Hello,

We are a small start-up that prints plastic parts in mid-air, and later wants to print bone replacements. We need a cable robot: an open cube, held and moved in all six directions by eight ropes, inside a closed white chamber. The first machines go straight to partner laboratories, whose staff will use and look after them without us. We expect to need ten a year.

The platform must carry 1 kg anywhere in a working space of 500 x 500 x 500 mm. It should travel at 500 mm/s, speed up at 2 m/s², and come back to a position within 0.5 mm. Near the middle we want to tip and turn it by 5° about each of its three axes. Our tools measure up to 60 x 50 mm across, pass through the platform, and must only go back on one way round.

With its door shut, the machine has to stand on 1.4 m of width and 1.7 m of depth, below a duct at 2.0 m. The laboratory floors allow 250 kg. The rooms are dry and lie between 15 and 35 °C. There is one ordinary 230 V, 10 A socket.

People will stand around it, so we need to see the platform from the front and from both sides. No drive may pull while the door is open, and there must be an emergency stop.

Ropes wear. A laboratory technician must be able to replace one with hand tools, leaving the chamber and the drives in place, and then set its length again without measuring instruments.

Kind regards

## Design

**What the ropes must do**

Ropes only pull, so all eight stay taut. With 1 kg at a corner of the working cube, speeding up at 2 m/s², I estimate 140 N in the hardest-pulled rope, still to be tested. I design for 200 N continuous and 300 N peak. Between the nearest and farthest corners a rope's free length goes from 276 to 1,142 mm, so each winch handles nearly 870 mm.

**1. Drives above and below the chamber**

A winch with its motor is 343 mm long. A 290 mm bay on one side would widen the machine from 1,265 to 1,555 mm, past the 1,400 allowed. Bays of the same depth above and below give a height of 1,731 mm against 2,000. Four winches lie in each, with the supplies and controller in the lower one.

**2. A soft rope, 1 mm thick**

Steel wire rope of 1 mm breaks at about 0.6 kN, only twice the peak, and dislikes small rollers. Twelve-strand high-modulus polyethylene holds 1.7 kN in its splice: 1,700 / 300 = 5.7. It is slippery, so both ends are spliced eyes round a pin or boss, and neither relies on friction against the metal.

**3. Rope up the swivel's own axis**

A fixed eyelet would be simpler. At a friction of 0.1 and a 75° bend it would change the tension by 14% and rub the rope. Instead the rope rises on the swivel axis, through a 6 mm passage and the lower pivot's 4 mm bore, over a roller of 10 mm rope radius, and under a sheave of 27 mm. Swivelling then leaves the path inside the unit unchanged. The working cube needs 31° each way, and a lug stops the swivel at 45°.

The rope pulls the swivel toward the panel with its full tension and away with only part of it, so the net pull is always toward the panel. A wave washer adds 40 N, which keeps the lower bearing seated when that pull is small. Both pivots run in 6901 bearings, 105 mm apart. The lower one takes up to 0.28 kN sideways.

**4. Motor, gearing and drum**

A 0.64 Nm servo with a 10:1 planetary gearbox at 94% on a 30 mm rope radius gives 0.64 x 10 x 0.94 / 0.03 = 200 N. With 5:1 it would give 100 N, too little. At 3,000 rpm the rope runs at 942 mm/s. The current limit sets the peak at 1.5 times rated, or 9 Nm at the drum; the coupling takes 12.5 Nm.

The drum carries one layer in a groove of 1.5 mm pitch, since a second layer would change the radius and so the length. The 870 mm take 4.6 turns; the groove has room for about ten. A spring-applied brake in each motor holds the platform when power goes.

**5. Measuring tension at the rope**

Motor current also contains the friction of the gearbox. So the rope makes a half turn round an idler on a load cell, which sees 2 x 300 = 600 N of its 1 kN. After a 0.7 mm gap the idler's bracket lands on the cell's post, to protect the cell. The idlers run in shrouds 0.4 mm off their rims, less than half a rope, so a slack rope can't leave its groove.

**6. A cube that is not square**

The cube is 120 x 90 x 104 mm, of 7075 aluminium, with openings of 90 x 60 for the tools. Two dowel holes at unlike places make a tool fit one way only. In a square cube at the chamber's centre, every rope would point at the upright axis and none could resist yaw. With 100 x 90 each rope would pass that axis at 4 mm, enough for only 2° of the 5° asked. With 120 x 90 it passes at 12 mm. Turned by 5° at the chamber's centre, four ropes pass at 21.2 mm and the four that pull against them at 3.0 mm, so these must pull 21.2 / 3.0 = 7.1 times as hard. With 20 N in the first four that is 142 N, and 149 N with the platform's weight, of the 200. Away from the centre it takes more: at 20 mm in the worst direction, the hardest-pulled rope needs 9.35 times the slackest one's 20 N, which is 187 N, and about 194 N with the weight. With ropes this taut, 5° therefore holds only within about 20 mm of the centre. Crossed ropes would hold better, but would sweep through the space round the tool, so I keep them uncrossed. The longer cube costs the ball joints half of their last degree.

**7. A welded frame with machined seats**

The frame is mainly S235 tube, 60 square, with 1.5 mm walls in the posts and 2 mm in the rails. Welding pulls it out of true. Each deck therefore gets eight pads, faced and drilled in one set-up after welding. On them sit four corner plates of 10 mm 6061 aluminium. Each plate carries a winch, a gauge and a driver; plate, winch and gauge are placed by dowels in a round hole and a slot. The pulley units seat on steel spacers through 60 mm holes in the plywood decks, so the wood carries no rope force.

**8. Panes, door and people**

Both sides are 4 mm acrylic and the door is 4 mm polycarbonate. Over 20 K and 0.2% of moisture swelling, an acrylic pane's farthest hole, 815 mm out, moves 2.6 mm against the steel, so the panes float on bushes with 4 mm of play.

The door switch and stop button each act through a two-channel safety relay, which cuts motor supply, torque and brake supply. That comes 0.1 s after their signal, so with a plain door switch the ropes would still pull for 0.1 s with the door open. The switch therefore has a lock. A spring bolts the shut door, and the coil that frees it is fed through mirror contacts, which close only once both contactors have cut the motor supply. The controller starts no drive until the bolt is home. To open the door, one turns the key switch to set-up, which stops the drives first. In a power cut a screwdriver, put through a 5.5 mm hole in the door, draws the bolt; if that is done during a run, the controller stops the drives. For roping, the same key switch keeps torque off, while a three-position grip lifts one selected brake, so the rope can be drawn out by hand.

**9. Cables**

Every corner plate has its own driver and amplifier, so motor, encoder and cell leads stay short. One power cable and one bus cable loop round each deck and climb inside the rear posts. Covers and lids with electrical parts or studs are earthed by leads, the others through bare screw seats.

**Making ten a year**

No specially made piece is needed more than a few hundred times, so nothing has its own mould or die.
- Tubes and pads: sawn and drilled; pads faced on the welded deck.
- Covers and lids: 1.2 mm 5052 aluminium, laser-cut and folded, with reliefs at the folds.
- Decks and back panel: routed plywood.
- Pivots, drums, sheaves, idlers: turned, then milled where they aren't round.
- Housings, brackets, cube: milled, with their pockets' corners rounded for the cutter.
- Cheeks: laser-cut, with reamed dowel holes.
- Bought: motors, gearboxes, bearings, cells, drivers, ball joints, couplings, switches.

**Assembly and service**

1. Weld the decks, machine their pads, add the posts, drill for rivet nuts, coat.
2. Fit the electrical plate, then the corner plates with winches and drivers.
3. Slide in decks and back panel from the side.
4. Build the pulley units. Tighten each bracket post's screw last, with base and top block clamped on parallels, which lines up the bearings.
5. Fit units and gauges, wire, thread the ropes, hang the cube.
6. Close with panes, lids, covers and door.

For a rope change, a straight key reaches the drum's clamp screw from the open bay. The new rope's end is then screwed to a homing peg, clamped in the pulley unit straight above or below, and the winch pulls to 20 N. That sets its length.

**Check against the brief**

- 1 kg in a 500 mm cube: geometry met with the platform level, with 31° of 45° at the swivels and 37.5° of 38° at the ball joints. That last half degree, and the tension of 140 N against 200, are to be tested.
- 500 mm/s: met, 942 at the rope. 2 m/s²: to be tested.
- 0.5 mm repeatability: to be tested. Gearbox play of 5 arcmin is 0.04 mm at the drum; rope creep is the larger doubt, and calls for homing again.
- 5° about each axis: tipping to be tested, estimated at 7° and 12° near the centre. Turning about the upright axis to be tested, worked out at 5° with 149 N of the 200 at the centre, and about 194 N at 20 mm from it.
- Tools of 60 x 50, one way round: met.
- 1.4 x 1.7 x 2.0 m: met, about 1.27 x 1.54 x 1.73.
- 250 kg: to be tested by weighing the first machine, estimated at 195.
- 230 V, 10 A: to be tested, as 2,200 W is already 9.6 A. All eight motors at their limit would overload the 48 V supplies, so the controller caps the sum at 40 A. With 164 W at 24 V, the supplies then give 48 x 40 + 164 = 2,084 W, and need an efficiency of 91% to stay within the socket's 2,300. Theirs has to be looked up, and the cap lowered if it falls short.
- 15 to 35 °C: met for the panes; the drives in the upper bay, which has no fan, are to be tested.
- Closed white chamber: floor, ceiling and back are white, the other sides see-through. The shut door stands 5 mm off the posts; whether it needs a seal is a question for the buyer.
- View from three sides: met at the front and right, through clear sheets. The left pane is tinted dark grey, and must become clear too unless a sample shows enough. Stop: to be tested, as the drives ramp down for 0.1 s before their torque goes. No pull with the door open: met when the key switch frees the lock, as the torque goes after 0.1 s and the coil draws the bolt only after that. Not shown when a screwdriver draws it during a run: only the controller then stops the drives before the door opens, so the bolt's contact must act on the door's safety relay too.
- Rope change by a technician: access met, handling to be tested. The peg sets the length without instruments; how closely that repeats is to be tested too.

Weak spots: the ball joints leave only 0.5° for tipping at the corners of the working cube. The 5° about the upright axis hold only within about 20 mm of the centre. The buyer has yet to say if that is enough; if not, the cube must grow longer and its ball joints tilt further. The cube's M3 corner joints need a pull test at 300 N. The frame is one weldment 1.24 m wide, so it needs a double door; each laboratory must be asked for its door widths before delivery.

design.py (build123d, millimetres) builds the pieces and their assembly, and ends with product, the parts list, where each made piece names the folder of its shop programs. Its other words: bodies: what moves as one, the first standing still; joins: how the copies of a body hold; joints: a tree, each at 0 in the pose drawn; stops: copies that meet at the end of a range; loops: pins that close a linkage; couples: gears, screws, belts and cables; cables: drawn only; order: each copy with the way it comes from, and how far; show: about six seconds of the product at work; yearly: how many are made in a year; spec: the ratings, loads, sizes and flows of such a product; drives: what moves each axis; tools: tool points with their payload. Part 1 of 4:

FILE: design.py
"""Eight-cable parallel robot: an open cube hung on eight winch-driven ropes in a white chamber."""

import math

from build123d import *


# ---------------------------------------------------------------- threads and fits
PITCH = {2.5: 0.45, 3: 0.5, 4: 0.7, 5: 0.8, 6: 1.0, 8: 1.25, 10: 1.5, 12: 1.75}
TAP_DRILL = {3: 2.5, 4: 3.3, 5: 4.2, 6: 5.0}
CLEAR = {3: 3.4, 4: 4.5, 5: 5.5, 6: 6.6, 12: 13.5}
COUNTERBORE = {3: (6, 3.2), 4: (8, 4.4), 5: (9.5, 5.4), 6: (11, 6.4)}
FIT, TIGHT, GLUE_GAP, LEAD_IN = 0.02, 0.01, 0.05, 0.5
ROPE = 1

# ---------------------------------------------------------------- chamber
SPAN, HEIGHT = 1000, 1080
BAY, FEET = 290, 60
FLOOR = FEET + BAY
MID = FLOOR + HEIGHT / 2
PANEL_W, PANEL_T, BACK_Y = 1210, 9, 640
DECK_L, DECK_HOLE, HOUSED = 1360, 60, 4
WELD_PLAY = 6  # what lies between two posts is so much shorter than their gap
DECK_SEAL = (100, 62, 2)  # a foam ring as squeezed; it takes up the plywood's scatter, so that the flange seats on steel
BACK_GROOVE = (BACK_Y, BACK_Y + PANEL_T + 0.6)
STRIP = 12
STRIP_Y = BACK_Y + PANEL_T - STRIP / 2
WINDOW_H, WINDOW_T = 1208, 4
PANE_PLAY = 4  # all round each bush; 20 K and 0.2% of moisture move the farthest hole by 2.6
BUSH_D, BUSH_HEAD, BUSH_HEAD_T, BUSH_SLOT = 8, 26, 2, 8.5
PANE_RING = (BUSH_HEAD, BUSH_D, 1)  # foam under the bush's head, as squeezed
BUSH_L = WINDOW_T + PANE_RING[2]
BUSH_TOP = BUSH_L + BUSH_HEAD_T
BUSH_OUT = [(BUSH_D - 0.6, 0), (BUSH_D, 0.3), (BUSH_D, BUSH_L), (BUSH_HEAD, BUSH_L), (BUSH_HEAD, BUSH_TOP - LEAD_IN), (BUSH_HEAD - 1, BUSH_TOP)]

# ---------------------------------------------------------------- welded frame
TUBE, TUBE_WALL, POST_WALL, TUBE_R = 60, 2, 1.5, 4
RAIL_TUBE, POST_TUBE, JOIST_TUBE = (TUBE, TUBE, TUBE_WALL, TUBE_R), (TUBE, TUBE, POST_WALL, TUBE_R), (20, 40, 1.5, 3)  # width, height, wall, corner
JOIST_Y, THRESHOLD_Y = 180, 685
RAIL = 590
POST_Y = (DECK_L + TUBE) / 2
SIDE, END = RAIL + TUBE / 2, POST_Y + TUBE / 2
TOP = HEIGHT / 2 + BAY
INSERT_RIM = 4
POST_L, CROSS_L = 2 * (TOP - INSERT_RIM), 2 * RAIL - TUBE
PLATE_Z, PLATE_T, PLATE_R = -PANEL_T - DECK_SEAL[2], 10, 8
PAD_L, PAD_W, PAD_T, PAD_PITCH, DOWEL = 130, 30, 6, 100, 6
PAD_ALONG = (130, 20)
DOWEL_SLOT = 10
RAIL_OUT = RAIL - SPAN / 2
UNDER = PLATE_Z - PLATE_T
RAIL_Z = UNDER - PAD_T - TUBE / 2
RAIL_VENT = 8
PANE_PITCH, PANE_Z, COVER_Z = 400, 582, 616
SIDE_SCREW_Z, END_SCREW_Z = (650, 790), (580, 790)
RISER_Z, GROMMET, EARTH_Z = 645, 25, 790
FLUSH_NUT_D, FLUSH_NUT_L = 6, 10

# ---------------------------------------------------------------- bay covers and door
SKIN, SKIN_R, LID_LIP, COVER_RETURN, COVER_SLOT = 1.2, 1.5, 20, 40, 9
FOLD_RELIEF = SKIN + SKIN_R + 1
EDGE_BREAK = 0.2  # on both faces of every cut edge, for the hand and the powder; scraped on the flat blank, which is too large to tumble
COVER_TOP, SIDE_COVER_LOW = TOP - LID_LIP - 1, WINDOW_H / 2 + PANE_PLAY + 1
SILL_Z, SILL_W, SILL_D, RETURN_L = HEIGHT / 2 + PANEL_T - SKIN, CROSS_L - WELD_PLAY, TUBE - 1, DECK_L - WELD_PLAY
LID_X, LID_Y, LID_NOTCH, LID_HOLE, LID_STUD = SIDE + WELD_PLAY / 2, END + WELD_PLAY / 2, 2, 16, (-500, 620)
LID_WASHER = (24, 13, 2.5)  # ISO 7089 M12
VENT_L, VENT_W, VENT_PITCH, VENT_COUNT = 100, 5, 20, 12
CONTROLS_Z = 1580
CONTROLS_AT = [(x, CONTROLS_Z) for x in (-400, -320, -240, -160, -80, 400)]  # stop, reset, calibration socket, mode, axis, isolator
GLAND_AT, GLAND_HOLE, GLAND_THREAD, GLAND_NUT_T = (0, CONTROLS_Z), 12.2, 8, 5
CLIPS_AT, CLIP_W, CLIP_T, CLIP_FOOT, CLIP_RISE = [(90, 1650), (200, CONTROLS_Z)], 10, 0.8, 12, 8  # of the enabling switch and the homing peg
GRIP_D, GRIP_L = 40, 120
INLET_AT, NETWORK_AT, FAN_AT, REAR_STUD_AT, FRONT_STUD_AT = (-500, 125), (460, 125), (330, 170), (-500, 210), (480, 1640)
PANEL_HOLE, INLET_CUT, INLET_PITCH, FAN, FAN_PITCH = 22.5, (28, 21), 40, 120, 105
DOOR_W, DOOR_H, DOOR_T, DOOR_OPEN = 1230, 1130, 4, 265
DOOR_BAR, STILE_X, DOOR_RAIL_Z, DOOR_PITCH = 20, 540, 525, 400
DOOR_TUBE = (DOOR_BAR, DOOR_BAR, 2, 2.5)
HINGE_AT, HINGE_Z, HINGE_PITCH, DOOR_OFF = (SIDE + 10, -END - 13), 350, 40, 4
DOOR_INSIDE = DOOR_OFF + DOOR_T + DOOR_BAR
KNOB_Z, KNOB_D, KNOB_H = 100, 25, 22
SWITCH_W, SWITCH_BACK, SWITCH_PITCH, SWITCH_HOLE = 45, 19, 50, 10
LATCH_T, LATCH_W, LATCH_L, LATCH_PLAY = 4, 18, 21, 2  # the tongue that the door switch bolts
RELEASE_X = 38  # from the latch post to the screwdriver's way through the door, beside the stile
SWITCH_GAP = 7  # to the catch of the shut door; slammed at 1 m/s, the door brings 1.6 J and presses its two buffers in by 4.3
DOOR_STOP, DOOR_STOP_T, DOOR_STOP_L, DOOR_STOP_Z = 30, 3, 40, 70
BUFFER_D, BUFFER_L, BUFFER_STUD, BUFFER_THREAD, POT_T = 20, 20, 15, 6, 6
BUFFER_X, STRIKE_L, STRIKE_T = RAIL - TUBE / 2 - STILE_X, 170, 2

# ---------------------------------------------------------------- electrical plate
EPLATE_W, EPLATE_T, EPLATE_R, EPLATE_LIP = 840, 2, 2, 20
RIVET_NUT_D, RIVET_NUT_RIM, RIVET_NUT_L, RIVET_NUT_DROP = 7, 1, 12, 15
EPLATE_Y, EPLATE_Z, EPLATE_TOP, EPLATE_H = RAIL - TUBE / 2 - RIVET_NUT_RIM, 165, 130, 205
EPLATE_SCREWS, EARTH_AT = (-250, -100, 100, 250), (-355, 75)
DIN_L, DIN_W, DIN_H = 820, 35, 7.5  # EN 60715 top-hat rail
DIN_PITCH, DIN_COUNT = 75, 11  # its screws stand close, as the supplies and contactors hang far out from it
DIN_SCREWS = [DIN_PITCH * (n - DIN_COUNT // 2) for n in range(DIN_COUNT)]
DEVICES = {"Breaker": (36, 85, 70), "Drive supply": (110, 125, 150), "Logic supply": (40, 125, 117), "Contactor": (55, 122, 120),
           "Brake chopper": (60, 110, 100), "Terminal block": (80, 60, 55), "Safety relay": (22.5, 100, 112), "Controller": (100, 100, 90)}
DEVICE_X = {"Breaker-1": -378, "Drive supply-1": -295, "Drive supply-2": -175, "Logic supply-1": -90, "Contactor-1": -35, "Contactor-2": 25,
            "Brake chopper-1": 95, "Terminal block-1": 175, "Safety relay-1": 230, "Safety relay-2": 260, "Safety relay-3": 290, "Controller-1": 355}

# ---------------------------------------------------------------- pulley unit: z from the panel, x toward the platform
B6901, B688, B6001, B608 = (12, 24, 6), (8, 16, 5), (12, 28, 8), (8, 22, 7)
FLANGE_D, FLANGE_T, FLANGE_BORE, FLANGE_EDGE = 155, 5, 24.5, 1
BOLT_R, SPIGOT_D, SPACER_D, PASSAGE = 20, 30, 52, 6
CLOCK_PIN, CLOCK_PIN_L, CLOCK_HOLE = 4, 20, 4.1
LOWER_BEARING, UPPER_BEARING, BEARING_ROOM = 7, 112, 0.5
WAVE_WASHER = (23.8, 19, 1)  # as fitted; it holds the swivel down on the flange spacer
BASE_STEP, BASE_TOP = 11, 18
BASE_LOWER, BASE_UPPER = (32, 57, 40), (25, 53, 28)  # nose radius, reach behind the axis, width
BASE_RELIEF, BASE_BORE = 20, 18
SWIVEL_RANGE = 45
STOP_W, STOP_REACH, STOP_LOW, STOP_ROOM, STOP_FLOOR, STOP_CORNER = 6, 13, 15, 15.5, 14.5, 2.1
POST_X, POST_W, POST_FOOT, POST_TOP, POST_SCREW_Z = -40, 15, 15, 117, 111
TENON_W, TENON_R, TENON_SPARE = 14, 3, 0.3
BLOCK_BACK, BLOCK_FRONT, BLOCK_W, BLOCK_NOSE = -65, -22, 40, 17
BLOCK_LOW, BLOCK_UNDER, BLOCK_TOP, ARM_TOP = 104, 111, 122, 132
ARM_R, EAR_X, EAR_W, SLIT, LEVER_X = 17, 29, 20, 2, 21
ARM_SCREWS, ARM_THREAD, BLOCK_SINK = [(-56, -11), (-56, 11)], 11.5, 2.5
PLUNGER_L, PLUNGER_BALL, DETENT = 6, 2.5, 0.7
PIVOT_D, PIVOT_FRONT, PIVOT_EASE, PIVOT_SHOULDER, PIVOT_BORE, CHEEK_GAP = 32, 14, 2.5, 15, 4, 16
LOWER_HEAD, UPPER_HEAD, UPPER_END = (19, 33.5), (98.5, 110), 119.5
ROLLER_R, ROLLER_W, ROLLER_PIN, ROLLER_SLOT = 10 * ROPE, 4, 5, 5.4
ROLLER_AT = (ROLLER_R, 29.5)  # its rim runs inside the sheave's groove
MAGNET = (6, 3)
SHEAVE_X, SHEAVE_Z, SHEAVE_D, SHEAVE_W, SHEAVE_R = 50, 66, 99, 8, 27
SHEAVE_HOLE, SHEAVE_HOLE_R = 3, 19
SHEAVE_GROOVE, HUB_D, HUB_W, COLLAR_D = ROLLER_W + 1, 26, 12, 10.5
CHEEK_T, CHEEK_H, CHEEK_BACK, CHEEK_THROAT, CHEEK_KNEE, CHEEK_APEX, CHEEK_TIP = 3, 88, -63, -42, -27, 21, 12
CHEEK_ARM, CHEEK_SCREW, CHEEK_EYE, CHEEK_EYE_AT = 11, (-56, 37.5), 2, (8, -5)
CHEEK_DOWEL = (ROLLER_AT[0] - SHEAVE_X, SHEAVE_Z - ROLLER_AT[1])
CHEEK_PIN, CHEEK_PIN_AT = 3, (-60, 41)
PIVOT_PIN_L = 26  # it stands proud of both cheeks
STACK_SPIGOT, STACK_LOW, FOOT_D, FOOT_SHOULDER, NECK_D, NECK_Z = 20, 120.5, 30, 166, 12, 178
TUBE_D, TUBE_Z, HEAD_Z, CAP_Z, CAP_D, STACK_TOP = 26, 190, 256, 286, 33, 290
TUBE_BORE, TUBE_FLOOR, HEAD_SPIGOT, HEAD_BORE, HEAD_BORE_TOP = 21, 199, 248, 14, 280
BOSS_D, BOSS_H, BOSS_EDGE = 16, 1.5, 1
PORT_X, PORT_W, PORT_Z = 17, 18, 269
SLEEVE_FLATS, SLEEVE_H, SLEEVE_SCREW, SLEEVE_SCREW_L = 30, 30, 2.5, 4
ANGLE_BOARD_D, ANGLE_BOARD_Z, BOARD_T = 17, 122.5, 1.6
# As set by hand. Units 1 to 4 on the floor: front left, front right, back right, back left;
# units 5 to 8 on the ceiling: front right, front left, back left, back right.
LEVER_ANGLE = (195, 180, 0, 180, 180, 0, 270, 90)
PORT_HEADING = (320, 0, 0, 195, 180, 140, 115, 220)
SLEEVE_Z = {3: 195, 4: 208, 5: 195, 6: 183, 7: 202, 8: 191}

# Turned outlines, as (diameter, z) from the lower end up
SPACER_OUT = [(SPIGOT_D - 1, -17), (SPIGOT_D - FIT, -16.5), (SPIGOT_D - FIT, PLATE_Z), (SPACER_D, PLATE_Z), (SPACER_D, 0),
              (B6901[1] - FIT, 0), (B6901[1] - FIT, LOWER_BEARING - LEAD_IN), (B6901[1] - 1, LOWER_BEARING)]
SPACER_IN = [(PASSAGE, -17), (PASSAGE, LOWER_BEARING - 1), (BASE_RELIEF, LOWER_BEARING - 1), (BASE_RELIEF, LOWER_BEARING)]
PIVOT_SEAT = B6901[0] + TIGHT  # k5
LOWER_PIVOT_OUT = [(B6901[0] - 1, LOWER_BEARING), (PIVOT_SEAT, LOWER_BEARING + LEAD_IN), (PIVOT_SEAT, LOWER_BEARING + B6901[2]),
                   (PIVOT_SHOULDER, LOWER_BEARING + B6901[2]), (PIVOT_SHOULDER, LOWER_HEAD[0]), (PIVOT_D, LOWER_HEAD[0]), (PIVOT_D, LOWER_HEAD[1])]
UPPER_PIVOT_OUT = [(PIVOT_D, UPPER_HEAD[0]), (PIVOT_D, UPPER_HEAD[1]), (PIVOT_SHOULDER, UPPER_HEAD[1]), (PIVOT_SHOULDER, UPPER_BEARING),
                   (PIVOT_SEAT, UPPER_BEARING), (PIVOT_SEAT, UPPER_END - LEAD_IN), (B6901[0] - 1, UPPER_END)]
SHEAVE_OUT = [(HUB_D - 1, -HUB_W / 2), (HUB_D, LEAD_IN - HUB_W / 2), (HUB_D, -SHEAVE_W / 2), (SHEAVE_D, -SHEAVE_W / 2),
              (SHEAVE_D, SHEAVE_W / 2), (HUB_D, SHEAVE_W / 2), (HUB_D, HUB_W / 2 - LEAD_IN), (HUB_D - 1, HUB_W / 2)]
SEAT_LIP = 13
SHEAVE_SEAT = B688[1] - TIGHT  # N7
BLOCK_SEAT = B6901[1]  # H7
SHEAVE_IN = [(SEAT_LIP, -HUB_W / 2), (SEAT_LIP, -B688[2]), (SHEAVE_SEAT, -B688[2]), (SHEAVE_SEAT, HUB_W / 2 - LEAD_IN), (B688[1] + 1, HUB_W / 2)]
AXLE_OUT = [(COLLAR_D, -CHEEK_GAP / 2), (COLLAR_D, -B688[2]), (B688[0] - TIGHT, -B688[2]), (B688[0] - TIGHT, 7.3), (B688[0] - 1, 7.8)]
AXLE_SPACER = (COLLAR_D, B688[0] + 0.1, CHEEK_GAP / 2 - B688[2])
FOOT_OUT = [(STACK_SPIGOT - 1, STACK_LOW), (STACK_SPIGOT - FIT, STACK_LOW + LEAD_IN), (STACK_SPIGOT - FIT, ARM_TOP), (FOOT_D, ARM_TOP),
            (FOOT_D, FOOT_SHOULDER), (26, 171), (NECK_D, NECK_Z), (NECK_D, TUBE_Z), (6.5, TUBE_Z), (6.5, TUBE_Z + 2), (8, TUBE_Z + 2),
            (8, TUBE_FLOOR - 0.7), (6.6, TUBE_FLOOR)]
FOOT_BORE, FOOT_BORE_TOP, LEAD_BORE = 14, 168, 3
FOOT_IN = [(ANGLE_BOARD_D + 0.2, STACK_LOW), (ANGLE_BOARD_D + 0.2, ANGLE_BOARD_Z + BOARD_T), (FOOT_BORE, ANGLE_BOARD_Z + BOARD_T),
           (FOOT_BORE, FOOT_BORE_TOP), (LEAD_BORE, FOOT_BORE_TOP), (LEAD_BORE, TUBE_FLOOR)]
STACK_TUBE_OUT = [(TUBE_D - 1, TUBE_Z), (TUBE_D, TUBE_Z + LEAD_IN), (TUBE_D, HEAD_Z)]
STACK_TUBE_IN = [(8, TUBE_Z), (8, TUBE_FLOOR), (TUBE_BORE, TUBE_FLOOR), (TUBE_BORE, HEAD_Z - LEAD_IN), (TUBE_BORE + 1, HEAD_Z)]
SLEEVE_OUT = [(SLEEVE_FLATS + 2, 0), (SLEEVE_FLATS + 6, 1), (SLEEVE_FLATS + 6, SLEEVE_H - 1), (SLEEVE_FLATS + 2, SLEEVE_H)]  # over the hexagon's corners
SLEEVE_IN = [(TUBE_D + 0.1, 0), (TUBE_D + 0.1, SLEEVE_H - LEAD_IN), (TUBE_D + 1.1, SLEEVE_H)]
PEG_COLLAR, PEG_STEM, PEG_ROOT, PEG_EYE, PEG_TOP = 138, 7, 144, 150, 153
PEG_OUT = [*FOOT_OUT[:4], (FOOT_D, PEG_COLLAR - LEAD_IN), (FOOT_D - 1, PEG_COLLAR), (PEG_STEM, PEG_COLLAR), (PEG_STEM, PEG_TOP - LEAD_IN), (PEG_STEM - 1, PEG_TOP)]

# ---------------------------------------------------------------- platform
HOME = (20, -10, FLOOR + 424)
TRAVEL = 250
CUBE_X, CUBE_Y, CUBE_H, FRAME_T, BAR, CUBE_CHAMFER = 120, 90, 104, 11, 15, 7  # so much longer than wide that taut ropes hold 5 degrees of yaw
OPENING_R = 6  # room for the cutter
CUBE_POST, RECESS, POST_EASE, POST_SCREW_IN = 16, 1.5, 3.5, 12
CUBE_POST_L = CUBE_H - 2 * (FRAME_T - RECESS)
TOOL_SCREWS = [(s * (CUBE_X - BAR) / 2, 0) for s in (-1, 1)] + [(0, s * (CUBE_Y - BAR) / 2) for s in (-1, 1)]
TOOL_DOWELS = [(-20, (BAR - CUBE_Y) / 2), (15, (CUBE_Y - BAR) / 2)]  # unlike, so that a tool goes on one way only
QUADRANTS = [(-1, -1), (1, -1), (1, 1), (-1, 1)]
CUBE_SCREWS = [(sx * (CUBE_X / 2 - POST_SCREW_IN), sy * (CUBE_Y / 2 - POST_SCREW_IN)) for sx, sy in QUADRANTS]
STUD_SEATS = [(sx * (CUBE_X - CUBE_CHAMFER) / 2, sy * (CUBE_Y - CUBE_CHAMFER) / 2) for sx, sy in QUADRANTS]
STUD_L, STUD_THREAD, BALL_D, SOCKET_D, SOCKET_TILT, SOCKET_MOUTH, BALL_RANGE = 22, 5, 12, 15, 40, 58, 38
PIN_Z, TONGUE, FORK_D, FORK_FLATS, FORK_END, FORK_SHOULDER, FORK_NECK, TERMINAL_END = 28, 2.5, 8, 7, 24, 38, 42, 48
STUD_HOLE, FORK_SLOT, FORK_ROOT, FORK_HOLE, TONGUE_HOLE = STUD_THREAD + 1.1, TONGUE + 0.1, 32, 3.2, 3.1
EYE_SLOT, EYE_ROOT, EYE_PIN, EYE_PIN_L, EYE_Z, EYE_L = 2 * ROPE, 34, 3, 6, 37, 15
TERMINAL_OUT = [(FORK_D - 1, FORK_END), (FORK_D, FORK_END + LEAD_IN), (FORK_D, FORK_SHOULDER), (4, FORK_NECK), (4, TERMINAL_END - 0.3), (3.4, TERMINAL_END)]

# ---------------------------------------------------------------- winch, z along the shaft and y toward the corner plate
DRUM_U, DRUM_DROP, DRUM_R, DRUM_PITCH = 175, 45, 30, 1.5
RIM, CREST_D, ROOT_D, ROOT_W, DRUM_HUB, DRUM_BORE = (-7, 9.5), 60.2, 58.7, 0.4, 26, 14
DRUM_BACK, DRUM_FRONT, DRUM_COLLAR = -15, 21, 50
CLAMP_FLAT, CLAMP_Z, KEY_W, KEYWAY_TO = 20, 15.5, 5, 9.3
RAMP_FLAT, RAMP_Z = 24, RIM[1] - DRUM_PITCH
RIM_CHAMFER = 0.4  # down to the groove's root, so that its run-out leaves no feather edge beside the rope
DRUM_KEY, COUPLING_KEY = (KEY_W, 20, 4, 0), (4, 10, 3.5, 45.5)  # DIN 6885 A: width, length, its seat from the axis, z
HOUSING_W, HOUSING_BASE, WALL_IN, WALL_OUT, PILOT_D, PILOT_H = 76, 8, 22, 36, 40, 2
HOUSING_FOOT = 104
HOUSING_SCREWS = [(x, z) for x in (-45, 45) for z in (-25, 25)]
HOUSING_DOWELS = [(-28, 0), (28, 0)]
SHAFT_HOLE, RETAINER_D, RETAINER_T, RETAINER_R = 22, 46, 6, 18.5
KEEPER_AT, KEEPER_D, KEEPER_PIN = (-26, 26), 12, 5
LANTERN_L, LANTERN_PITCH, GEARBOX_PCD, GEARBOX_SINK, WINDOW, WINDOW_Z = 63, 62, 52, 16, (36, 16), 22
FLUTE_R, FLUTE_AT = 24, 50
GEARBOX_Z = WALL_OUT + LANTERN_L
GEARBOX_L, MOTOR_W, MOTOR_L, MOTOR_PCD, MOTOR_FLANGE, RATIO = 74, 60, 120, 70, 8, 10
MOTOR_Z = GEARBOX_Z + GEARBOX_L
MOTOR_PLUGS, PLUG_L = (59, 102), 16
HUB_SCREW = (11.5, 4, 62)
COUPLING_Z, COUPLING_L, FLOATING_Z, SHAFT_SPACER_L, SHAFT_END = 40, 35, 26, 7, -50
OUTER_BEARING = -WALL_IN - B6001[2]
NUT_Z = OUTER_BEARING - SHAFT_SPACER_L
SHAFT_SEAT = B6001[0] + TIGHT  # k5
SHAFT_OUT = [(8, SHAFT_END), (10, SHAFT_END + 1), (10, NUT_Z - 1.5), (7.8, NUT_Z - 1.5), (7.8, NUT_Z + 1.5), (11, NUT_Z + 1.5), (SHAFT_SEAT, NUT_Z + 2),
             (SHAFT_SEAT, -14.5), (DRUM_BORE - 1, -14.5), (DRUM_BORE - FIT, -14), (DRUM_BORE - FIT, DRUM_FRONT), (17, DRUM_FRONT), (17, FLOATING_Z),
             (SHAFT_SEAT, FLOATING_Z), (SHAFT_SEAT, 35), (B6001[0] - FIT, 36), (B6001[0] - FIT, 51.5), (B6001[0] - 1, 52)]
DRUM_OUT = [(DRUM_HUB - 1, DRUM_BACK), (DRUM_HUB, DRUM_BACK + LEAD_IN), (DRUM_HUB, RIM[0]), (CREST_D, RIM[0]), (CREST_D, RIM[1] - RIM_CHAMFER),
            (ROOT_D, RIM[1]), (DRUM_COLLAR, RIM[1]), (DRUM_COLLAR, DRUM_FRONT - LEAD_IN), (DRUM_COLLAR - 1, DRUM_FRONT)]
DRUM_IN = [(DRUM_BORE, DRUM_BACK), (DRUM_BORE, DRUM_FRONT - LEAD_IN), (DRUM_BORE + 1, DRUM_FRONT)]
KEEPER_L = 2 * WALL_IN - 1
SHAFT_SPACER, KEEPER = (17, B6001[0] + 0.1, SHAFT_SPACER_L), (KEEPER_D, KEEPER_PIN + 0.2, KEEPER_L)
CLAMP_SEAT, CLAMP_SEAT_DEPTH, CLAMP_ENTERS, CLAMP_GAP = 7, 2, 1.2, 0.6 * ROPE  # the boss can't bottom, so the rim bears on the rope alone
CLAMP_BOSS = CLAMP_SEAT - 0.1
ROPE_CLAMP_OUT = [(CLAMP_BOSS - 0.6, -CLAMP_ENTERS), (CLAMP_BOSS, 0.3 - CLAMP_ENTERS), (CLAMP_BOSS, CLAMP_GAP), (10.4, CLAMP_GAP), (11, CLAMP_GAP + 0.3),
                  (11, 3), (10, 3.5)]

# ---------------------------------------------------------------- tension gauge and corner plate, x and y along the rails
IDLER_R, IDLER_D, IDLER_W, IDLER_GROOVE, IDLER_LIP = 20, 43, 9, 3, 19
IDLER_U, IDLER_DROP, GAUGE_U, GAUGE_DROP = 3 * IDLER_R, 35, IDLER_R, 75
SHROUD_D, SHROUD_END = IDLER_D + 0.8 * ROPE, 6  # less than half a rope off the rim, and a little past each end of the wrap
BRACKET_BACK, BRACKET_FACE, BRACKET_FRONT, BRACKET_BOSS, STUB_END = -9, -5, 6, 11, B608[2] / 2 - 0.2
BRACKET_W, BRACKET_TOP, BRACKET_RISE, SEAT_W, CELL_LIP = 50, 25, 40, 25, 2
CELL_L, CELL_W, CELL_H, CELL_PITCH, CELL_SPAN, CELL_THREAD = 85, 12, 15, 15, 60, 12
CELL_U, GAUGE_POST_L = GAUGE_U - CELL_SPAN, GAUGE_DROP + BRACKET_RISE
OVERLOAD_GAP = 0.7  # cell and post give so much at 1.1 kN, and the bracket lands on the post
GAUGE_BAR, GAUGE_THROAT, GAUGE_END, GAUGE_STOP = 21, -CELL_U - SEAT_W / 2, IDLER_U + 15, GAUGE_DROP - BRACKET_TOP - OVERLOAD_GAP
IDLER_OUT = [(IDLER_D, -IDLER_W / 2), (IDLER_D, IDLER_W / 2)]
IDLER_SEAT = B608[1] - TIGHT  # N7
IDLER_IN = [(IDLER_LIP, -IDLER_W / 2), (IDLER_LIP, -B608[2] / 2), (IDLER_SEAT, -B608[2] / 2), (IDLER_SEAT, IDLER_W / 2 - LEAD_IN), (B608[1] + 1, IDLER_W / 2)]
DRIVER_AT, DRIVER_SIZE, DRIVER_PITCH, PLUG_Z = (0, 72), (82, 64, 26), 92, -15
DRIVER_PLUGS = {"motor": 30, "encoder": 10, "power out": -10, "bus out": -30, "bus in": -14, "power in": 16, "gauge": (28, -24)}
AMP_AT, AMP_SIZE, AMP_HOLES, AMP_LIFT, AMP_PLUG = (92, 30), (54, 30), [(-22.5, -10.5), (22.5, 10.5)], 6, 15
AMP_FEED = (-13, 2)  # the plug toward the driver, clear of the screwdriver's nose
PLATE_OUTLINE = [(55, -105), (200, -105), (232, -45), (232, 45), (125, 45), (60, 110), (-105, 110), (-105, -55)]
PLATE_WINDOWS = [(DRUM_U, 0, 36, 48), (95, -25, 36, 50)]  # they lighten it: centre, size
PADS = [(PAD_ALONG[0], -RAIL_OUT, 0), (-RAIL_OUT, PAD_ALONG[1], 90)]
PAD_SCREWS = [(u + s * PAD_PITCH / 2 * (a == 0), v + s * PAD_PITCH / 2 * (a == 90)) for u, v, a in PADS for s in (-1, 1)]
WINCH_SCREWS = [(DRUM_U - x, z) for x, z in HOUSING_SCREWS]
WINCH_DOWELS = [(DRUM_U - x, z) for x, z in HOUSING_DOWELS]
GAUGE_SCREWS, GAUGE_DOWELS, DOWEL_HOLE = [(-20, 0), (20, 0)], [(CELL_U, 0), (45, 0)], 10
DOWEL_PAIRS = [[(u, v) for u, v, _ in PADS], WINCH_DOWELS, GAUGE_DOWELS[::-1]]  # in the corner plate: a round hole, then a slot
CELL_SCREWS = [(u + s * CELL_PITCH / 2, 0) for u in (CELL_U, GAUGE_U) for s in (-1, 1)]
DRIVER_SCREWS = [(DRIVER_AT[0] + s * DRIVER_PITCH / 2, DRIVER_AT[1]) for s in (-1, 1)]
AMP_SCREWS = [(AMP_AT[0] + x, AMP_AT[1] - y) for x, y in AMP_HOLES]

UP, DOWN = (Align.CENTER, Align.CENTER, Align.MIN), (Align.CENTER, Align.CENTER, Align.MAX)
X, Y, Z = Vector(1, 0, 0), Vector(0, 1, 0), Vector(0, 0, 1)


# ================================================================ features
def polar(radius, count, start=0):
    return [(radius * math.cos(a), radius * math.sin(a)) for k in range(count) for a in [math.radians(start + 360 * k / count)]]


def square(pitch):
    return [(sx * pitch / 2, sy * pitch / 2) for sx, sy in QUADRANTS]


def level(z, points=((0, 0),)):
    return [(x, y, z) for x, y in points]


def at(origin, normal=Z, x_dir=None):
    return Plane(origin, x_dir=x_dir, z_dir=normal).location


def facing(normal, points):
    """Places on a face that looks along normal: the features below go into it."""
    return Locations(*[at(p, normal) for p in points])


def hole(d, depth):
    Cylinder(d / 2, depth, align=DOWN, mode=Mode.SUBTRACT)


def lead_in(d):
    Cone(d / 2, d / 2 + LEAD_IN, LEAD_IN, align=DOWN, mode=Mode.SUBTRACT)


def counterbored(m, depth, sink=None):
    hole(CLEAR[m], depth)
    hole(COUNTERBORE[m][0], sink or COUNTERBORE[m][1])


def tapped(m, depth):
    """A blind thread, over a core hole that goes three pitches deeper and ends in the drill's point."""
    core, deep = TAP_DRILL[m], depth + 3 * PITCH[m]
    hole(m, depth)
    hole(core, deep)
    with Locations((0, 0, -deep)):
        Cone(0, core / 2, core / 2 * math.tan(math.radians(20)), align=DOWN, mode=Mode.SUBTRACT)


def rod(d, z0, z1, mode=Mode.ADD):
    with Locations((0, 0, z0)):
        Cylinder(d / 2, z1 - z0, align=UP, mode=mode)


def block(x0, x1, y0, y1, z0, z1, mode=Mode.ADD):
    with Locations(((x0 + x1) / 2, (y0 + y1) / 2, (z0 + z1) / 2)):
        Box(abs(x1 - x0), abs(y1 - y0), abs(z1 - z0), mode=mode)


def half_section(outside, bore=0):
    """The sketch of a turned piece; bore is a diameter or an outline."""
    inside = bore if isinstance(bore, list) else [(bore, outside[0][1]), (bore, outside[-1][1])]
    with BuildSketch(Plane.XZ) as sketch:
        Polygon(*[(d / 2, z) for d, z in outside + inside[::-1]], align=None)
    return sketch.sketch


def keyhole(z, nose, back, width, corner):
    """A round nose on the swivel axis that runs back into a bar."""
    with BuildSketch(Plane.XY.offset(z)) as sketch:
        Circle(nose)
        with Locations((-back / 2, 0)):
            RectangleRounded(back, width, corner)
        if width < 2 * nose:
            fillet([v for v in sketch.vertices() if abs(math.hypot(v.X, v.Y) - nose) < 0.01 and abs(abs(v.Y) - width / 2) < 0.01], 8)
    return sketch.sketch


def channel(plane, width, lip, t, r):
    """The section of a sheet with both edges folded up; width is measured inside."""
    with BuildSketch(plane) as sketch:
        with Locations((0, lip)):
            RectangleRounded(width + 2 * t, 2 * (lip + t), r + t)
            RectangleRounded(width, 2 * lip, r, mode=Mode.SUBTRACT)
            Rectangle(2 * width, 4 * lip, align=(Align.CENTER, Align.MIN), mode=Mode.SUBTRACT)
    return sketch.sketch


def cut_edges(sheet):
    """Where the cut faces of a cover or lid meet its two sides."""
    def across(edge):
        return math.isclose(edge.length, SKIN, abs_tol=0.001)
    return [edge for face in sheet.faces() if any(map(across, face.edges())) for edge in face.edges() if not across(edge)]


# ================================================================ frame
def both(values):
    return [s * v for v in values for s in (-1, 1)]


LEAF_Z, CATCH_Z = both([HINGE_Z - HINGE_PITCH / 2, HINGE_Z + HINGE_PITCH / 2]), both([SWITCH_PITCH / 2])


def post_holes(kind):
    """(place, normal, diameter); the post's outer faces look toward -x and -y. The smallest take flush M4 rivet nuts."""
    half, nut = TUBE / 2, FLUSH_NUT_D
    holes = [((-half, 0, z), -X, nut) for z in [0, *both([PANE_PITCH, *SIDE_SCREW_Z])]] + [((0, -half, z), -Y, nut) for z in both(END_SCREW_Z)]
    holes += [((half, 0, z), X, GROMMET) for z in both([RISER_Z])]
    if kind == "rear":
        holes += [((half, 0, z), X, nut) for z in both([EARTH_Z])]
    if kind == "hinge":
        holes += [((0, -half, z), -Y, nut) for z in LEAF_Z] + [((half, 0, -EARTH_Z), X, nut)]
    if kind == "latch":
        holes += [((half, SWITCH_BACK, z), X, nut) for z in CATCH_Z] + [((half, SWITCH_BACK, 0), X, SWITCH_HOLE)]
    return holes


def rail_holes(kind):
    """As for the posts; the pads lie on the face toward +y, and +x looks out of the machine."""
    half = TUBE / 2
    pads = (SPAN / 2 - PAD_ALONG[0], PAD_ALONG[1] - SPAN / 2)
    holes = [((0, half, z + step), Y, RAIL_VENT) for z in pads for step in (-PAD_PITCH / 2, 0, PAD_PITCH / 2)]
    drop = HEIGHT / 2 - RAIL_Z
    if kind == "side":
        return holes + [((half, drop - y, z), X, FLUSH_NUT_D) for y, z in [*[(PANE_Z, z) for z in (-PANE_PITCH, 0, PANE_PITCH)], (COVER_Z, 0)]]
    return holes + [((-half, -RIVET_NUT_DROP, z), -X, RIVET_NUT_D) for z in EPLATE_SCREWS]


def frame_tube(section, length, holes=(), mitred=False):
    """Mitres leave it longer on the side toward +x."""
    w, h, wall, corner = section
    with BuildPart() as tube:
        with BuildSketch():
            RectangleRounded(w, h, corner)
            RectangleRounded(w - 2 * wall, h - 2 * wall, corner - wall, mode=Mode.SUBTRACT)
        extrude(amount=length / 2 + w * mitred, both=True)
        if mitred:
            for end in (-1, 1):
                split(bisect_by=Plane((0, 0, end * length / 2), z_dir=(1, 0, -end)))
        for place, normal, d in holes:
            with facing(normal, [place]):
                hole(d, wall)
                if d == FLUSH_NUT_D:
                    lead_in(d)
    return tube.part


def make_latch_post():
    return frame_tube(POST_TUBE, POST_L, post_holes("latch"))


def make_hinge_post():
    return frame_tube(POST_TUBE, POST_L, post_holes("hinge"))


def make_rear_post():
    return frame_tube(POST_TUBE, POST_L, post_holes("rear"))


def make_side_rail():
    return frame_tube(RAIL_TUBE, DECK_L, rail_holes("side"))


def make_cross_rail():
    return frame_tube(RAIL_TUBE, CROSS_L, rail_holes("cross"))


def make_joist():
    """Two stand under the floor; the third lies flat as the threshold, under the sill and the floor's front edge."""
    return frame_tube(JOIST_TUBE, CROSS_L)


def make_door_stop():
    """An angle on the latch post; the leg along x carries a buffer."""
    with BuildPart() as stop:
        with BuildSketch():
            Rectangle(DOOR_STOP, DOOR_STOP_T, align=Align.MIN)
            Rectangle(DOOR_STOP_T, DOOR_STOP, align=Align.MIN)
        extrude(amount=DOOR_STOP_L / 2, both=True)
        with facing(-Y, [(BUFFER_X, 0, 0)]):
            hole(CLEAR[6], DOOR_STOP_T)
    return stop.part


def make_pad():
    """A deck's eight pads are faced, and their holes placed, in one set-up after the deck is welded."""
    with BuildPart() as pad:
        Box(PAD_L, PAD_W, PAD_T, align=DOWN)
        with GridLocations(PAD_PITCH, 1, 2, 1):
            hole(6, PAD_T)
        hole(DOWEL - FIT, PAD_T)
    return pad.part


def corner_plan():
    with BuildSketch() as plan:
        Polygon(*PLATE_OUTLINE, align=None)
        fillet(plan.vertices(), PLATE_R)
        for u, v, width, depth in PLATE_WINDOWS:
            with Locations((u, v)):
                RectangleRounded(width, depth, PLATE_R, mode=Mode.SUBTRACT)
    return plan.sketch


def make_corner_plate():
    """Pads, winch and cell post each meet it on two dowels: a round hole on one places, and a slot on the other, along the line between them, clocks."""
    with BuildPart() as plate:
        extrude(corner_plan(), PLATE_T, dir=-Z)
        hole(SPIGOT_D, PLATE_T)
        lead_in(SPIGOT_D)
        with Locations(*polar(BOLT_R, 4, 45)):
            hole(CLEAR[5], PLATE_T)
        with Locations(*PAD_SCREWS):
            counterbored(6, PLATE_T)
        with Locations(*WINCH_SCREWS):
            hole(6, PLATE_T)
        for placed, clocked in DOWEL_PAIRS:
            with Locations(placed):
                hole(DOWEL + FIT, PLATE_T)
            with BuildSketch(Plane(clocked, x_dir=Vector(placed) - Vector(clocked), z_dir=Z)):
                SlotOverall(DOWEL_SLOT, DOWEL + 2 * FIT)
            extrude(amount=-PLATE_T, mode=Mode.SUBTRACT)
        with Locations((0, BOLT_R)):
            hole(CLOCK_HOLE, PLATE_T)
        with Locations(*GAUGE_SCREWS):
            hole(5, PLATE_T)
        with Locations(*DRIVER_SCREWS):
            hole(4, PLATE_T)
        with Locations(*AMP_SCREWS):
            hole(3, PLATE_T)
    return plate.part


# ================================================================ chamber
def make_deck_panel():
    with BuildPart() as panel:
        Box(PANEL_W, DECK_L - WELD_PLAY, PANEL_T, align=DOWN)
        block(-PANEL_W, PANEL_W, *BACK_GROOVE, -HOUSED, 0, Mode.SUBTRACT)  # for the back panel
        with Locations(*square(SPAN)):
            hole(DECK_HOLE, PANEL_T)
    return panel.part


def make_back_panel():
    with BuildPart() as panel:
        Box(PANEL_W, HEIGHT + 2 * HOUSED - 1, PANEL_T, align=UP)
    return panel.part


PANE_SCREWS = [(x, y) for x in both([POST_Y]) for y in (-PANE_PITCH, 0, PANE_PITCH)] + [(x, y) for x in (-PANE_PITCH, 0, PANE_PITCH) for y in both([PANE_Z])]


def make_window():
    """It floats on its bushes, which take the screws' load. Four slots on its centre lines carry it, and let it grow from the middle."""
    room = BUSH_D + 2 * PANE_PLAY
    with BuildPart() as sheet:
        with BuildSketch():
            RectangleRounded(2 * END, WINDOW_H, 2)
            with Locations(*[(x, y) for x, y in PANE_SCREWS if x and y]):
                Circle(room / 2, mode=Mode.SUBTRACT)
            for reach, angle in ((POST_Y, 0), (PANE_Z, 90)):
                with PolarLocations(reach, 2, angle):
                    SlotOverall(room, BUSH_SLOT, mode=Mode.SUBTRACT)
        extrude(amount=WINDOW_T)
    return sheet.part


def make_pane_bush():
    with BuildPart() as bush:
        revolve(half_section(BUSH_OUT, CLEAR[4]), Axis.Z)
    return bush.part


def edge_strip(length):
    with BuildPart() as strip:
        Box(STRIP, STRIP, length)
    return strip.part


def make_long_strip():
    return edge_strip(DECK_L - WELD_PLAY - 2 * PANE_PLAY)


def make_upright_strip():
    return edge_strip(HEIGHT - 1)


# ================================================================ covers and door
SIDE_COVER_SCREWS = [(x, z) for x in both([POST_Y]) for z in SIDE_SCREW_Z] + [(0, COVER_Z)]
END_COVER_SCREWS = [(x, z) for x in both([RAIL]) for z in END_SCREW_Z]


def cover_section(start, sill=0):
    """y is the distance from the chamber's middle; the far edge is folded toward -z, and so is a sill at the start."""
    with BuildSketch(Plane.YZ) as fold:
        near = [(start, -sill), (start + SKIN, -sill), (start + SKIN, 0)] if sill else [(start, 0)]
        Polygon(*near, (COVER_TOP - SKIN, 0), (COVER_TOP - SKIN, -COVER_RETURN), (COVER_TOP, -COVER_RETURN), (COVER_TOP, SKIN), (start, SKIN), align=None)
        for outer, inner in [(COVER_TOP, COVER_TOP - SKIN)] + [(start, start + SKIN)] * bool(sill):
            fillet(fold.vertices().sort_by_distance((inner, 0, 0))[0], SKIN_R)
            fillet(fold.vertices().sort_by_distance((outer, SKIN, 0))[0], SKIN_R + SKIN)
    return fold.sketch


def make_side_cover():
    with BuildPart() as cover:
        extrude(cover_section(SIDE_COVER_LOW), RETURN_L / 2, both=True)
        block(-END, END, SIDE_COVER_LOW, COVER_TOP - FOLD_RELIEF, 0, SKIN)
        with BuildSketch():
            with Locations(*[(x, (SIDE_COVER_LOW + COVER_TOP) / 2) for x in both([PANE_PITCH])]), GridLocations(VENT_PITCH, 1, VENT_COUNT, 1):
                SlotOverall(VENT_L, VENT_W, rotation=90)
            with Locations(*SIDE_COVER_SCREWS):
                SlotOverall(COVER_SLOT, CLEAR[4])
        extrude(amount=SKIN, mode=Mode.SUBTRACT)
        chamfer(cut_edges(cover), EDGE_BREAK)
    return cover.part


def on_cover(place):
    """A place (x, z) of the machine on its upper front or lower rear cover."""
    return place[0], abs(place[1] - MID)


def cover_cutouts(kind):
    with BuildSketch() as cutouts:
        with Locations(*END_COVER_SCREWS):
            SlotOverall(COVER_SLOT, CLEAR[4])
        if kind == "front":
            with Locations(*map(on_cover, CONTROLS_AT)):
                Circle(PANEL_HOLE / 2)
            with Locations(on_cover(GLAND_AT)):
                Circle(GLAND_HOLE / 2)
            with Locations(*map(on_cover, (FRONT_STUD_AT, *CLIPS_AT))):
                Circle(CLEAR[4] / 2)
        if kind == "rear":
            with Locations(on_cover(NETWORK_AT)):
                Circle(PANEL_HOLE / 2)
            with Locations(on_cover(REAR_STUD_AT)):
                Circle(CLEAR[4] / 2)
            with Locations(on_cover(INLET_AT)):
                RectangleRounded(*INLET_CUT, 2)
                with GridLocations(INLET_PITCH, 1, 2, 1):
                    Circle(CLEAR[3] / 2)
            with Locations(on_cover(FAN_AT)):
                with Locations(*square(FAN_PITCH)):
                    Circle(CLEAR[4] / 2)
                for x in range(-48, 49, 8):
                    with Locations((x, 0)):
                        SlotOverall(2 * round(math.sqrt(56**2 - x**2)), VENT_W, rotation=90)
    return cutouts.sketch


def bay_cover(kind):
    """Its sill closes the gap between the posts, up to the deck panel."""
    with BuildPart() as cover:
        extrude(cover_section(SILL_Z, SILL_D), SILL_W / 2, both=True)
        block(-SIDE, SIDE, SILL_Z + FOLD_RELIEF, COVER_TOP - FOLD_RELIEF, 0, SKIN)
        extrude(cover_cutouts(kind), SKIN, dir=Z, mode=Mode.SUBTRACT)
        chamfer(cut_edges(cover), EDGE_BREAK)
    return cover.part


def make_plain_cover():
    return bay_cover("plain")


def make_front_cover():
    return bay_cover("front")


def make_rear_cover():
    return bay_cover("rear")


POSTS = [(sx * RAIL, sy * POST_Y) for sx, sy in QUADRANTS]


def make_bay_lid():
    with BuildPart() as lid:
        extrude(channel(Plane.XZ, 2 * (LID_X + SKIN_R), LID_LIP, SKIN, SKIN_R), LID_Y - LID_NOTCH, both=True)
        extrude(channel(Plane.YZ, 2 * (LID_Y + SKIN_R), LID_LIP, SKIN, SKIN_R), LID_X - LID_NOTCH, both=True)
        with Locations(*POSTS):
            hole(LID_HOLE, SKIN)
        with Locations(LID_STUD):
            hole(CLEAR[4], SKIN)
        chamfer(cut_edges(lid), EDGE_BREAK)
    return lid.part


LEAF_SCREWS, CATCH_SCREWS, KNOB_AT = [(STILE_X, z) for z in LEAF_Z], [(-STILE_X, z) for z in CATCH_Z], (-STILE_X, KNOB_Z)
DOOR_NUTS = {"hinge": [0], "latch": both([HINGE_Z]), "rail": [-DOOR_PITCH, 0, DOOR_PITCH]}
SHEET_SCREWS = ([(STILE_X, z) for z in DOOR_NUTS["hinge"]] + [(-STILE_X, z) for z in DOOR_NUTS["latch"]]
                + [(x, z) for z in both([DOOR_RAIL_Z]) for x in DOOR_NUTS["rail"]])
RELEASE_AT = (TUBE / 2 - RAIL + RELEASE_X, 0)
DOOR_HOLES = [(x, -z) for x, z in (*LEAF_SCREWS, *CATCH_SCREWS, KNOB_AT, *SHEET_SCREWS, RELEASE_AT)]


def make_door():
    """y points down."""
    with BuildPart() as door:
        with BuildSketch():
            RectangleRounded(DOOR_W, DOOR_H, 5)
            with Locations(*DOOR_HOLES):
                Circle(CLEAR[5] / 2, mode=Mode.SUBTRACT)
        extrude(amount=DOOR_T)
    return door.part


def door_holes(kind):
    """As for the posts; the sheet lies on the face toward -y, and the latch stile's z points down."""
    through = {"hinge": LEAF_Z, "latch": [*CATCH_Z, -KNOB_Z], "rail": []}[kind]
    return ([((0, -DOOR_BAR / 2, z), -Y, FLUSH_NUT_D) for z in DOOR_NUTS[kind]]
            + [((0, s * DOOR_BAR / 2, z), Y * s, CLEAR[4]) for z in through for s in (-1, 1)])


def make_hinge_stile():
    return frame_tube(DOOR_TUBE, 2 * DOOR_RAIL_Z, door_holes("hinge"), mitred=True)


def make_latch_stile():
    return frame_tube(DOOR_TUBE, 2 * DOOR_RAIL_Z, door_holes("latch"), mitred=True)


def make_door_rail():
    return frame_tube(DOOR_TUBE, 2 * STILE_X, door_holes("rail"), mitred=True)

def make_strike_plate():
    """It lies under the catch on the latch stile, and meets the magnets on both buffers."""
    with BuildPart() as plate:
        with BuildSketch():
            RectangleRounded(DOOR_BAR, STRIKE_L, 3)
            with Locations(*[(0, y) for y in CATCH_Z]):
                Circle(CLEAR[4] / 2, mode=Mode.SUBTRACT)
        extrude(amount=STRIKE_T)
    return plate.part


EPLATE_BOLTS = [*[(x, 0) for x in DIN_SCREWS], EARTH_AT]
EPLATE_HOLES = [(x, FLOOR + RAIL_Z - RIVET_NUT_DROP - EPLATE_Z) for x in EPLATE_SCREWS]


def make_electrical_plate():
    """The devices stand on its underside; its origin is the middle of their rail."""
    with BuildPart() as plate:
        extrude(channel(Plane.XZ.offset(-EPLATE_TOP), EPLATE_W, EPLATE_LIP, EPLATE_T, EPLATE_R), EPLATE_H)
        with Locations(*EPLATE_HOLES):
            hole(CLEAR[5], EPLATE_T)
        with Locations(*EPLATE_BOLTS):
            hole(CLEAR[4], EPLATE_T)
    return plate.part


# ================================================================ pulley unit
SINK_D = 11.2  # ISO 10642 M5
CLOCK_AT = polar(BOLT_R, 1, 45)[0]


def make_flange():
    with BuildPart() as flange:
        Cylinder(FLANGE_D / 2, FLANGE_T, align=UP)
        chamfer(flange.edges().sort_by(Axis.Z)[-1], FLANGE_EDGE)
        with facing(-Z, level(0)):
            hole(FLANGE_BORE, FLANGE_T)
        with facing(-Z, level(0, [*polar(BOLT_R, 4), (POST_X, 0)])):
            hole(CLEAR[5], FLANGE_T)
        with facing(-Z, level(0, [CLOCK_AT])):
            hole(CLOCK_HOLE, FLANGE_T)
        with facing(-Z, [(POST_X, 0, 0)]):
            Cone(0, SINK_D / 2, SINK_D / 2, align=DOWN, mode=Mode.SUBTRACT)
    return flange.part


def make_flange_spacer():
    with BuildPart() as spacer:
        revolve(half_section(SPACER_OUT, SPACER_IN), Axis.Z)
        with Locations(*polar(BOLT_R, 4)):
            hole(CLEAR[5], -PLATE_Z)
        with Locations(CLOCK_AT):
            hole(CLOCK_PIN - FIT, -PLATE_Z)
    return spacer.part


POST_POCKET = TENON_W + 0.1


def stop_room():  # its sides stop the swivel's lug
    apex = STOP_W / 2 / math.sin(math.radians(SWIVEL_RANGE))
    x, y = polar(3 * STOP_ROOM, 1, SWIVEL_RANGE)[0]
    with BuildSketch(Plane.XY.offset(BASE_TOP)) as room:
        Polygon((apex, 0), (apex - x, y), (apex - x, -y), align=None)
        Circle(STOP_ROOM, mode=Mode.INTERSECT)
        fillet(room.vertices(), STOP_CORNER)
    return room.sketch


def make_bracket_base():
    with BuildPart() as base:
        extrude(keyhole(FLANGE_T, *BASE_LOWER, 6), BASE_STEP - FLANGE_T)
        extrude(keyhole(BASE_STEP, *BASE_UPPER, 4), BASE_TOP - BASE_STEP)
        with facing(-Z, level(FLANGE_T)):  # bearing seat
            hole(BLOCK_SEAT, LOWER_BEARING + B6901[2] + BEARING_ROOM - FLANGE_T)
            lead_in(BLOCK_SEAT)
            hole(BASE_BORE, BASE_TOP)
        with Locations(*level(BASE_TOP, polar(BOLT_R, 4))):
            hole(5, BASE_TOP)
        with Locations((POST_X, 0, BASE_TOP)):
            hole(CLEAR[5], BASE_TOP)
        with BuildSketch(Plane.XY.offset(BASE_TOP)):
            with Locations((POST_X, 0)):
                RectangleRounded(POST_POCKET, POST_POCKET, TENON_R)
        extrude(amount=POST_FOOT - BASE_TOP, mode=Mode.SUBTRACT)
        extrude(stop_room(), STOP_FLOOR - BASE_TOP, mode=Mode.SUBTRACT)
    return base.part


POST_THREAD, POST_SHOULDERS = 12, (BASE_TOP + TENON_SPARE, BLOCK_LOW - TENON_SPARE)


def make_bracket_post():
    """Sharp square bar, with a tenon milled on each end that bottoms in its pocket."""
    with BuildPart() as post:
        with BuildSketch(Plane.XY.offset(POST_FOOT)):
            RectangleRounded(TENON_W, TENON_W, TENON_R)
        extrude(amount=POST_TOP - POST_FOOT)
        chamfer(post.edges().filter_by(Plane.XY), LEAD_IN)
        block(-POST_W / 2, POST_W / 2, -POST_W / 2, POST_W / 2, *POST_SHOULDERS)
        with facing(-Z, level(POST_FOOT)):
            tapped(5, POST_THREAD)
        with facing(Y, [(0, POST_W / 2, POST_SCREW_Z)]):
            hole(5, POST_W)
    return post.part


def block_recess():
    """On the lever's side the cross screw's seat runs out forward."""
    with BuildSketch(Plane.XZ.offset(BLOCK_W / 2)) as recess:
        with Locations((POST_X / 2, POST_SCREW_Z)):
            SlotCenterToCenter(-POST_X, COUNTERBORE[5][0])
    return recess.sketch


def make_top_block():
    with BuildPart() as top:
        with BuildSketch(Plane.XY.offset(BLOCK_UNDER)) as plan:
            Circle(BLOCK_NOSE)
            Polygon((0, -BLOCK_NOSE), (0, BLOCK_NOSE), (BLOCK_FRONT, BLOCK_W / 2), (BLOCK_BACK, BLOCK_W / 2),
                    (BLOCK_BACK, -BLOCK_W / 2), (BLOCK_FRONT, -BLOCK_W / 2), align=None)
            fillet(plan.vertices().group_by(Axis.X)[0], 2)
        extrude(plan.sketch.moved(Pos(0, 0, BLOCK_LOW - BLOCK_UNDER)), BLOCK_TOP - BLOCK_LOW)
        block(BLOCK_FRONT, BLOCK_W, -BLOCK_W, BLOCK_W, BLOCK_LOW, BLOCK_UNDER, Mode.SUBTRACT)
        with facing(-Z, level(BLOCK_UNDER)):  # bearing seat
            hole(BLOCK_SEAT, UPPER_BEARING + B6901[2] + WAVE_WASHER[2] - BLOCK_UNDER)
            lead_in(BLOCK_SEAT)
            hole(STACK_SPIGOT + 0.1, BLOCK_TOP - BLOCK_UNDER)
        with BuildSketch(Plane.XY.offset(BLOCK_LOW)) as pocket:
            with Locations((POST_X, 0)):
                RectangleRounded(POST_POCKET, POST_POCKET, TENON_R)
        extrude(pocket.sketch, POST_TOP - BLOCK_LOW, mode=Mode.SUBTRACT)
        for side in (-1, 1):
            with facing(Y * side, [(POST_X, side * BLOCK_W / 2, POST_SCREW_Z)]):
                counterbored(5, BLOCK_W / 2, BLOCK_SINK)
        extrude(block_recess(), -BLOCK_SINK, mode=Mode.SUBTRACT)
        with Locations(*level(BLOCK_TOP, ARM_SCREWS)):
            tapped(4, ARM_THREAD)
    return top.part


ARM_MID = (BLOCK_TOP + ARM_TOP) / 2


def clamp_plan():
    with BuildSketch(Plane.XY.offset(BLOCK_TOP)) as plan:
        Circle(ARM_R)
        Polygon((0, -ARM_R), (0, ARM_R), (BLOCK_FRONT, BLOCK_W / 2), (BLOCK_BACK, BLOCK_W / 2),
                (BLOCK_BACK, -BLOCK_W / 2), (BLOCK_FRONT, -BLOCK_W / 2), align=None)
        Rectangle(EAR_X, EAR_W, align=(Align.MIN, Align.CENTER))
        fillet([v for v in plan.vertices() if 0 < v.X < EAR_X and abs(abs(v.Y) - EAR_W / 2) < 0.01], 3.5)
        fillet(plan.vertices().group_by(Axis.X)[0] + plan.vertices().group_by(Axis.X)[-1], 2)
    return plan.sketch


def make_clamp_plate():
    with BuildPart() as plate:
        extrude(clamp_plan(), ARM_TOP - BLOCK_TOP, dir=Z)
        with Locations((0, 0, ARM_TOP)):
            hole(STACK_SPIGOT, ARM_TOP - BLOCK_TOP)
            lead_in(STACK_SPIGOT)
        block(0, EAR_X, -SLIT / 2, SLIT / 2, BLOCK_TOP, ARM_TOP, Mode.SUBTRACT)
        with facing(-Y, [(LEVER_X, -EAR_W / 2, ARM_MID)]):
            hole(CLEAR[5], EAR_W / 2)
            hole(5, EAR_W)
        with facing(-Y, [(0, -BLOCK_W / 2, ARM_MID)]):  # for the ball plunger
            hole(4, BLOCK_W / 2)
        with Locations(*level(ARM_TOP, ARM_SCREWS)):
            counterbored(4, ARM_TOP - BLOCK_TOP)
    return plate.part


def on_pivot(place, side_z):
    """A hole of the cheeks as (x, z) of a pivot; side_z is -1 for the lower one."""
    return SHEAVE_X + place[0], SHEAVE_Z + side_z * place[1]


def pivot_flats(head, side_z):
    """A screw from each side holds the head, and two dowels through both cheeks keep the journals in line."""
    for side in (-1, 1):
        block(-PIVOT_D, PIVOT_D, side * CHEEK_GAP / 2, side * PIVOT_D, *head, Mode.SUBTRACT)
    block(PIVOT_FRONT, PIVOT_D, -PIVOT_D, PIVOT_D, *head, Mode.SUBTRACT)
    with Locations(Pos(PIVOT_FRONT, 0, head[side_z < 0]) * Rot(0, 45, 0)):  # clears the sheave
        Box(PIVOT_EASE * math.sqrt(2), PIVOT_D, PIVOT_EASE * math.sqrt(2), mode=Mode.SUBTRACT)
    for place, d in ((CHEEK_SCREW, 4), (CHEEK_DOWEL, ROLLER_PIN - FIT), (CHEEK_PIN_AT, CHEEK_PIN - FIT)):
        x, z = on_pivot(place, side_z)
        with facing(Y, [(x, CHEEK_GAP / 2, z)]):
            hole(d, CHEEK_GAP)


def roller_room():
    with BuildSketch(Plane.XY.offset(LOWER_HEAD[1])) as room:
        with Locations((PIVOT_D / 4, 0)):
            SlotCenterToCenter(PIVOT_D / 2 - 1, ROLLER_SLOT)
    return room.sketch


def stop_lug():
    with BuildSketch(Plane.XY.offset(STOP_LOW)) as lug:
        Circle(PIVOT_SHOULDER / 2)
        Rectangle(STOP_REACH, STOP_W, align=(Align.MAX, Align.CENTER))
        fillet([v for v in lug.vertices() if -STOP_REACH < v.X < 0], STOP_CORNER)
    return lug.sketch


def make_lower_pivot():
    with BuildPart() as pivot:
        revolve(half_section(LOWER_PIVOT_OUT), Axis.Z)
        extrude(stop_lug(), LOWER_HEAD[0] - STOP_LOW)
        rod(PIVOT_BORE, LOWER_BEARING, LOWER_HEAD[1], Mode.SUBTRACT)
        pivot_flats(LOWER_HEAD, -1)
        extrude(roller_room(), BASE_TOP - LOWER_HEAD[1], mode=Mode.SUBTRACT)
    return pivot.part


def make_upper_pivot():
    with BuildPart() as pivot:
        revolve(half_section(UPPER_PIVOT_OUT), Axis.Z)
        pivot_flats(UPPER_HEAD, 1)
        with Locations((0, 0, UPPER_END)):
            hole(MAGNET[0] + 2 * GLUE_GAP, MAGNET[1])
    return pivot.part


CHEEK_HOLES = [(0, 0), CHEEK_SCREW, (CHEEK_SCREW[0], -CHEEK_SCREW[1])]
CHEEK_DOWELS, CHEEK_PINS = [[(x, -y), (x, y)] for x, y in (CHEEK_DOWEL, CHEEK_PIN_AT)]
CHEEK_HOLE = 4.3
